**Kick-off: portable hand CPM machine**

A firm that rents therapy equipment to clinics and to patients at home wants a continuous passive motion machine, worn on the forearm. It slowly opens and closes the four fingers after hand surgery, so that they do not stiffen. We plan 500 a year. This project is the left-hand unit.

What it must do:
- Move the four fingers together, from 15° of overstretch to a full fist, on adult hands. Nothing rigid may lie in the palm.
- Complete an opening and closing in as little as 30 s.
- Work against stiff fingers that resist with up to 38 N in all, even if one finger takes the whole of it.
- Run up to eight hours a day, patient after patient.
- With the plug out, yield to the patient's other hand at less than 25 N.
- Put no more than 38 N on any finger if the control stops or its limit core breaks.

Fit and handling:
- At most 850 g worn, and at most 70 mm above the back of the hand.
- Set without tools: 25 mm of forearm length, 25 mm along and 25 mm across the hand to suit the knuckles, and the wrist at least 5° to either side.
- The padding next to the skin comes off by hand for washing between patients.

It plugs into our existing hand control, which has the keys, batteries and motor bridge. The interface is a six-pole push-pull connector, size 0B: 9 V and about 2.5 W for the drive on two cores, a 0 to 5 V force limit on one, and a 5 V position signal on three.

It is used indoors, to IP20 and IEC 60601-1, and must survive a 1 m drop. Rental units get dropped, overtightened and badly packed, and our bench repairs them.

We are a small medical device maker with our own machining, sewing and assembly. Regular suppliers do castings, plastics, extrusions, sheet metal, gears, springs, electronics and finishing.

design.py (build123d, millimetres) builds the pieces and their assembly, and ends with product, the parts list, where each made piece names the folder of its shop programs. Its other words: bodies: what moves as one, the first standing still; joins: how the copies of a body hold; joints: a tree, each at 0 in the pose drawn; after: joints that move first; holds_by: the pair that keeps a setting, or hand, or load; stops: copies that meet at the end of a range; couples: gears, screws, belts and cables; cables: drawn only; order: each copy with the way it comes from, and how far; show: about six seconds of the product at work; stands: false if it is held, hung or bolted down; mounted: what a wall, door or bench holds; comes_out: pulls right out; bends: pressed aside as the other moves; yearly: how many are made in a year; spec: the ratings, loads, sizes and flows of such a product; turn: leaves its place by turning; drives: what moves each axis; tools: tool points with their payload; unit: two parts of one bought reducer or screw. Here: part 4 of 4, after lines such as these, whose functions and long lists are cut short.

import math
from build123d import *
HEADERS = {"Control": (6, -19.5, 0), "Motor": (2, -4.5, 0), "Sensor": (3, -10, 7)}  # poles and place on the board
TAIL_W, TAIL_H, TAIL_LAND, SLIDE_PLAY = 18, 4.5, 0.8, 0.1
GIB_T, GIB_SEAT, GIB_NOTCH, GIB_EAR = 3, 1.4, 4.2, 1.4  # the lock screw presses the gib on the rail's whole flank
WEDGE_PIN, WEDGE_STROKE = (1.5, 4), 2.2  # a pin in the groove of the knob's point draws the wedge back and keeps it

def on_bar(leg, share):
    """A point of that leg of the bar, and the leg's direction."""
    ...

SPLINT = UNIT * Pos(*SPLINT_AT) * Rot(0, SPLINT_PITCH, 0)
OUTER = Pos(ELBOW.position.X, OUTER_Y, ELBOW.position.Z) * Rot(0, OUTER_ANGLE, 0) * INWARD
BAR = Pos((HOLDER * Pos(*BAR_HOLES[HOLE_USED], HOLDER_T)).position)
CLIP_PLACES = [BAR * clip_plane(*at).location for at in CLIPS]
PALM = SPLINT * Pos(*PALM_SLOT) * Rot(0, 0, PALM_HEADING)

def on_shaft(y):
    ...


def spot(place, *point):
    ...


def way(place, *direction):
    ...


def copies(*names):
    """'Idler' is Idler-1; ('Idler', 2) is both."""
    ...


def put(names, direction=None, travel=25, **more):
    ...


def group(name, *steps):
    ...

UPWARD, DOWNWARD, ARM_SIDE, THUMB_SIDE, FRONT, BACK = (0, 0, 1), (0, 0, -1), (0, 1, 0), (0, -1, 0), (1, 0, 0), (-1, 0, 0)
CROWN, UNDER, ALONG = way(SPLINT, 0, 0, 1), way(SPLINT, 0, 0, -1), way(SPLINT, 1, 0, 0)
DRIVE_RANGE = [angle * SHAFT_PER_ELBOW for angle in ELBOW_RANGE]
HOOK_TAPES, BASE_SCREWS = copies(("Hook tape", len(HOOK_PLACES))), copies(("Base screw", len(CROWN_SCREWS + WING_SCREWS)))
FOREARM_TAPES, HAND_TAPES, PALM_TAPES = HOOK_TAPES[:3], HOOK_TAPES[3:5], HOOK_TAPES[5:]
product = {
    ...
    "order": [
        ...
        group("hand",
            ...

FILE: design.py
              group("inner link",
                    put(copies("Link core")), put(copies("Shoulder bush", "Elbow bush"), THUMB_SIDE), put(copies("Gear axle", ("Link stud", 3)), ARM_SIDE), put(copies("Stationary sector"), ARM_SIDE),
                    group("double gear", put(copies("Double gear pinion")), put(copies("Double gear wheel"), ARM_SIDE)),
                    put(["@double gear"], ARM_SIDE),
                    put(copies("Drive shaft"), ARM_SIDE, 50),
                    *(step for k in (1, 2) for step in (
                        group(f"idler {k}", put([f"Idler-{k}"]), put([f"Idler bearing {part}-{k}" for part in ("cup", "needles")], ARM_SIDE)), put([f"@idler {k}"], ARM_SIDE))),
                    put(copies("Elbow shaft"), ARM_SIDE),
                    group("bridge", put(copies("Bridge")), put(["Journal bush-2", "Journal bush-3"], THUMB_SIDE)), put(["@bridge"], ARM_SIDE),
                    put(copies(("Bridge screw", 3)), ARM_SIDE), put(copies("Link cover"), ARM_SIDE), put(copies(("Cover screw", 2)), ARM_SIDE)),
              put(["@inner link"], ARM_SIDE, 45), put(copies("Thrust washer"), THUMB_SIDE, 30), put(copies("Output gear"), THUMB_SIDE, 30), put(copies("Cross pin"), way(on_shaft(0), 1, 0, 0)),
              group("motor",
                    put(copies("Bearing plate")), put(copies("Bearing outer ring", "Bearing inner ring"), ARM_SIDE), put(copies("Gearmotor", "Gearmotor shaft"), THUMB_SIDE),
                    put(copies(("Motor screw", 4)), ARM_SIDE), put(copies("Motor pinion"), ARM_SIDE), put(copies(("Standoff", 2)), THUMB_SIDE)),
              put(["@motor"], THUMB_SIDE), put(copies(("Frame screw", 2)), THUMB_SIDE, 90), put(copies("Stop pin"), THUMB_SIDE, 30),
              group("sensor", put(copies("Sensor bracket")), put(copies("Potentiometer", "Potentiometer shaft"), THUMB_SIDE), put(copies("Potentiometer nut"), ARM_SIDE)),
              put(["@sensor"], THUMB_SIDE), put(copies(("Bracket screw", 2)), THUMB_SIDE), put(copies("Set screw"), way(on_shaft(0), 1, 0, 0)),
              group("rail", put(copies("Rail")), put(["Rail pin-1"], DOWNWARD)), put(["@rail"], DOWNWARD), put(copies(("Rail screw", 2), ("Rail end screw", 2)), DOWNWARD),
              group("board", put(copies("Filter board")), put(copies(*(f"{name} header" for name in HEADERS)), UPWARD)), put(["@board"], FRONT), put(copies(("Board screw", 2)), UPWARD),
              group("rear", put(copies("Rear shell")), put(copies("Socket"), BACK), put(copies("Socket nut"), FRONT)), put(["@rear"], BACK, 40), put(["Floor screw-2"], BACK),
              put(copies(*(f"{name} plug" for name in HEADERS)), UPWARD, 6),
              group("front", put(copies("Front shell")), put(copies("Label"), (1, 0, 0.5))), put(["@front"], FRONT, 40),
              put(copies(("Shell screw", 2)), BACK, 45), put(["Floor screw-1"], DOWNWARD),
              put(copies("Elbow shim"), THUMB_SIDE),
              group("outer link",
                    put(copies("Outer core")), group("holder", put(copies("Bar holder")), put(copies("Catch pin"), ARM_SIDE)), put(["@holder"], THUMB_SIDE),
                    put(copies(("Tang screw", 2)), ARM_SIDE), put(copies("Outer body"), ARM_SIDE), put(copies("Locking blade"), ARM_SIDE),
                    put(copies("Blade spring"), ARM_SIDE), put(copies("Pivot screw"), ARM_SIDE)),
              put(["@outer link"], THUMB_SIDE), put(copies("Elbow washer"), THUMB_SIDE), put(copies("Elbow screw"), THUMB_SIDE),
              put(copies("Green cover"), THUMB_SIDE), put(copies(("Lid screw", 2)), ARM_SIDE),
              group("mount",
                    put(copies("Mount base")), put(copies("Carriage"), ALONG, 60), put(copies("Gib"), path=[[-2 * GIB_T, 0, 0], [0, 0, 2 * TAIL_H]]),
                    *(step for k, side in ((1, 1), (2, -1)) for step in (
                        put([f"Wedge-{k}"], path=[[0, side * WEDGE_STROKE, 0], way(SPLINT, 0, 0, 25)]), put([f"Side knob-{k}"], (0, side, 0), 40), put([f"Wedge pin-{k}"], CROWN)))),
              put(["@mount"], THUMB_SIDE, 60), put(["Rail pin-2"], DOWNWARD), put(copies("Lock screw"), FRONT, 30),
              put(copies("Cross plate"), UNDER), put(BASE_SCREWS[4:], UNDER), put(copies("Hand plate"), UNDER), put(BASE_SCREWS[:4], UNDER),
              put(copies("Hand cushion"), UNDER, 40), put(HAND_TAPES, UNDER), put(copies("Hand liner"), UNDER, 40)),
        put(["@hand"], CROWN, 50), put(copies("Wrist dome"), CROWN), put(copies(("Spine knob", 3)), CROWN),
        group("palm strap", put(copies("Palm strap")), put(PALM_TAPES, way(PALM, 0, 1, 0))),
        *(put(strap, in_place="threaded") for strap in (copies("Wrist strap"), ["@palm strap"], copies("Thumb strap"))),
        group("bar",
              put(copies("Finger bar")), put(copies("Bar collar"), ARM_SIDE),
              *(put([f"Finger slide-{k}"], along="Finger bar-1") for k in (1, 2, 3, 4)), *(put([f"Bar clip-{k + 1}"], way(place, -1, 0, 0), 10) for k, place in enumerate(CLIP_PLACES))),
        put(["@bar"], THUMB_SIDE, 12),  # the blade is swung open for this and shut after it
        *(put([f"{part}-{k}"], in_place="wound") for k in (1, 2, 3, 4) for part in ("Finger wrap", "Slide strap")),
    ],
    "show": [
        {"move": {"drive": DRIVE_RANGE[0]}, "seconds": 1.8},
        {"move": {"drive": DRIVE_RANGE[1]}, "seconds": 3},
        {"move": {"drive": 0}, "seconds": 1.6},
    ],
    "stands": False,
    "mounted": copies("Forearm shell"),  # no wall holds it: the splint is strapped to the patient's forearm and hand
    "spec": {"grams": 644, "volts": 9, "watts": 2.5, "ip": 20, "use": "medical, worn, indoor", "drop_mm": 1000,
             "loads": [{"on": "Finger bar-1", "newtons": 38, "way": way(OUTER, *direction), "at": spot(BAR, *on_bar(7, 0.5)[0])} for direction in ((0, 1, 0), (0, -1, 0), (-1, 0, 0))]},
}
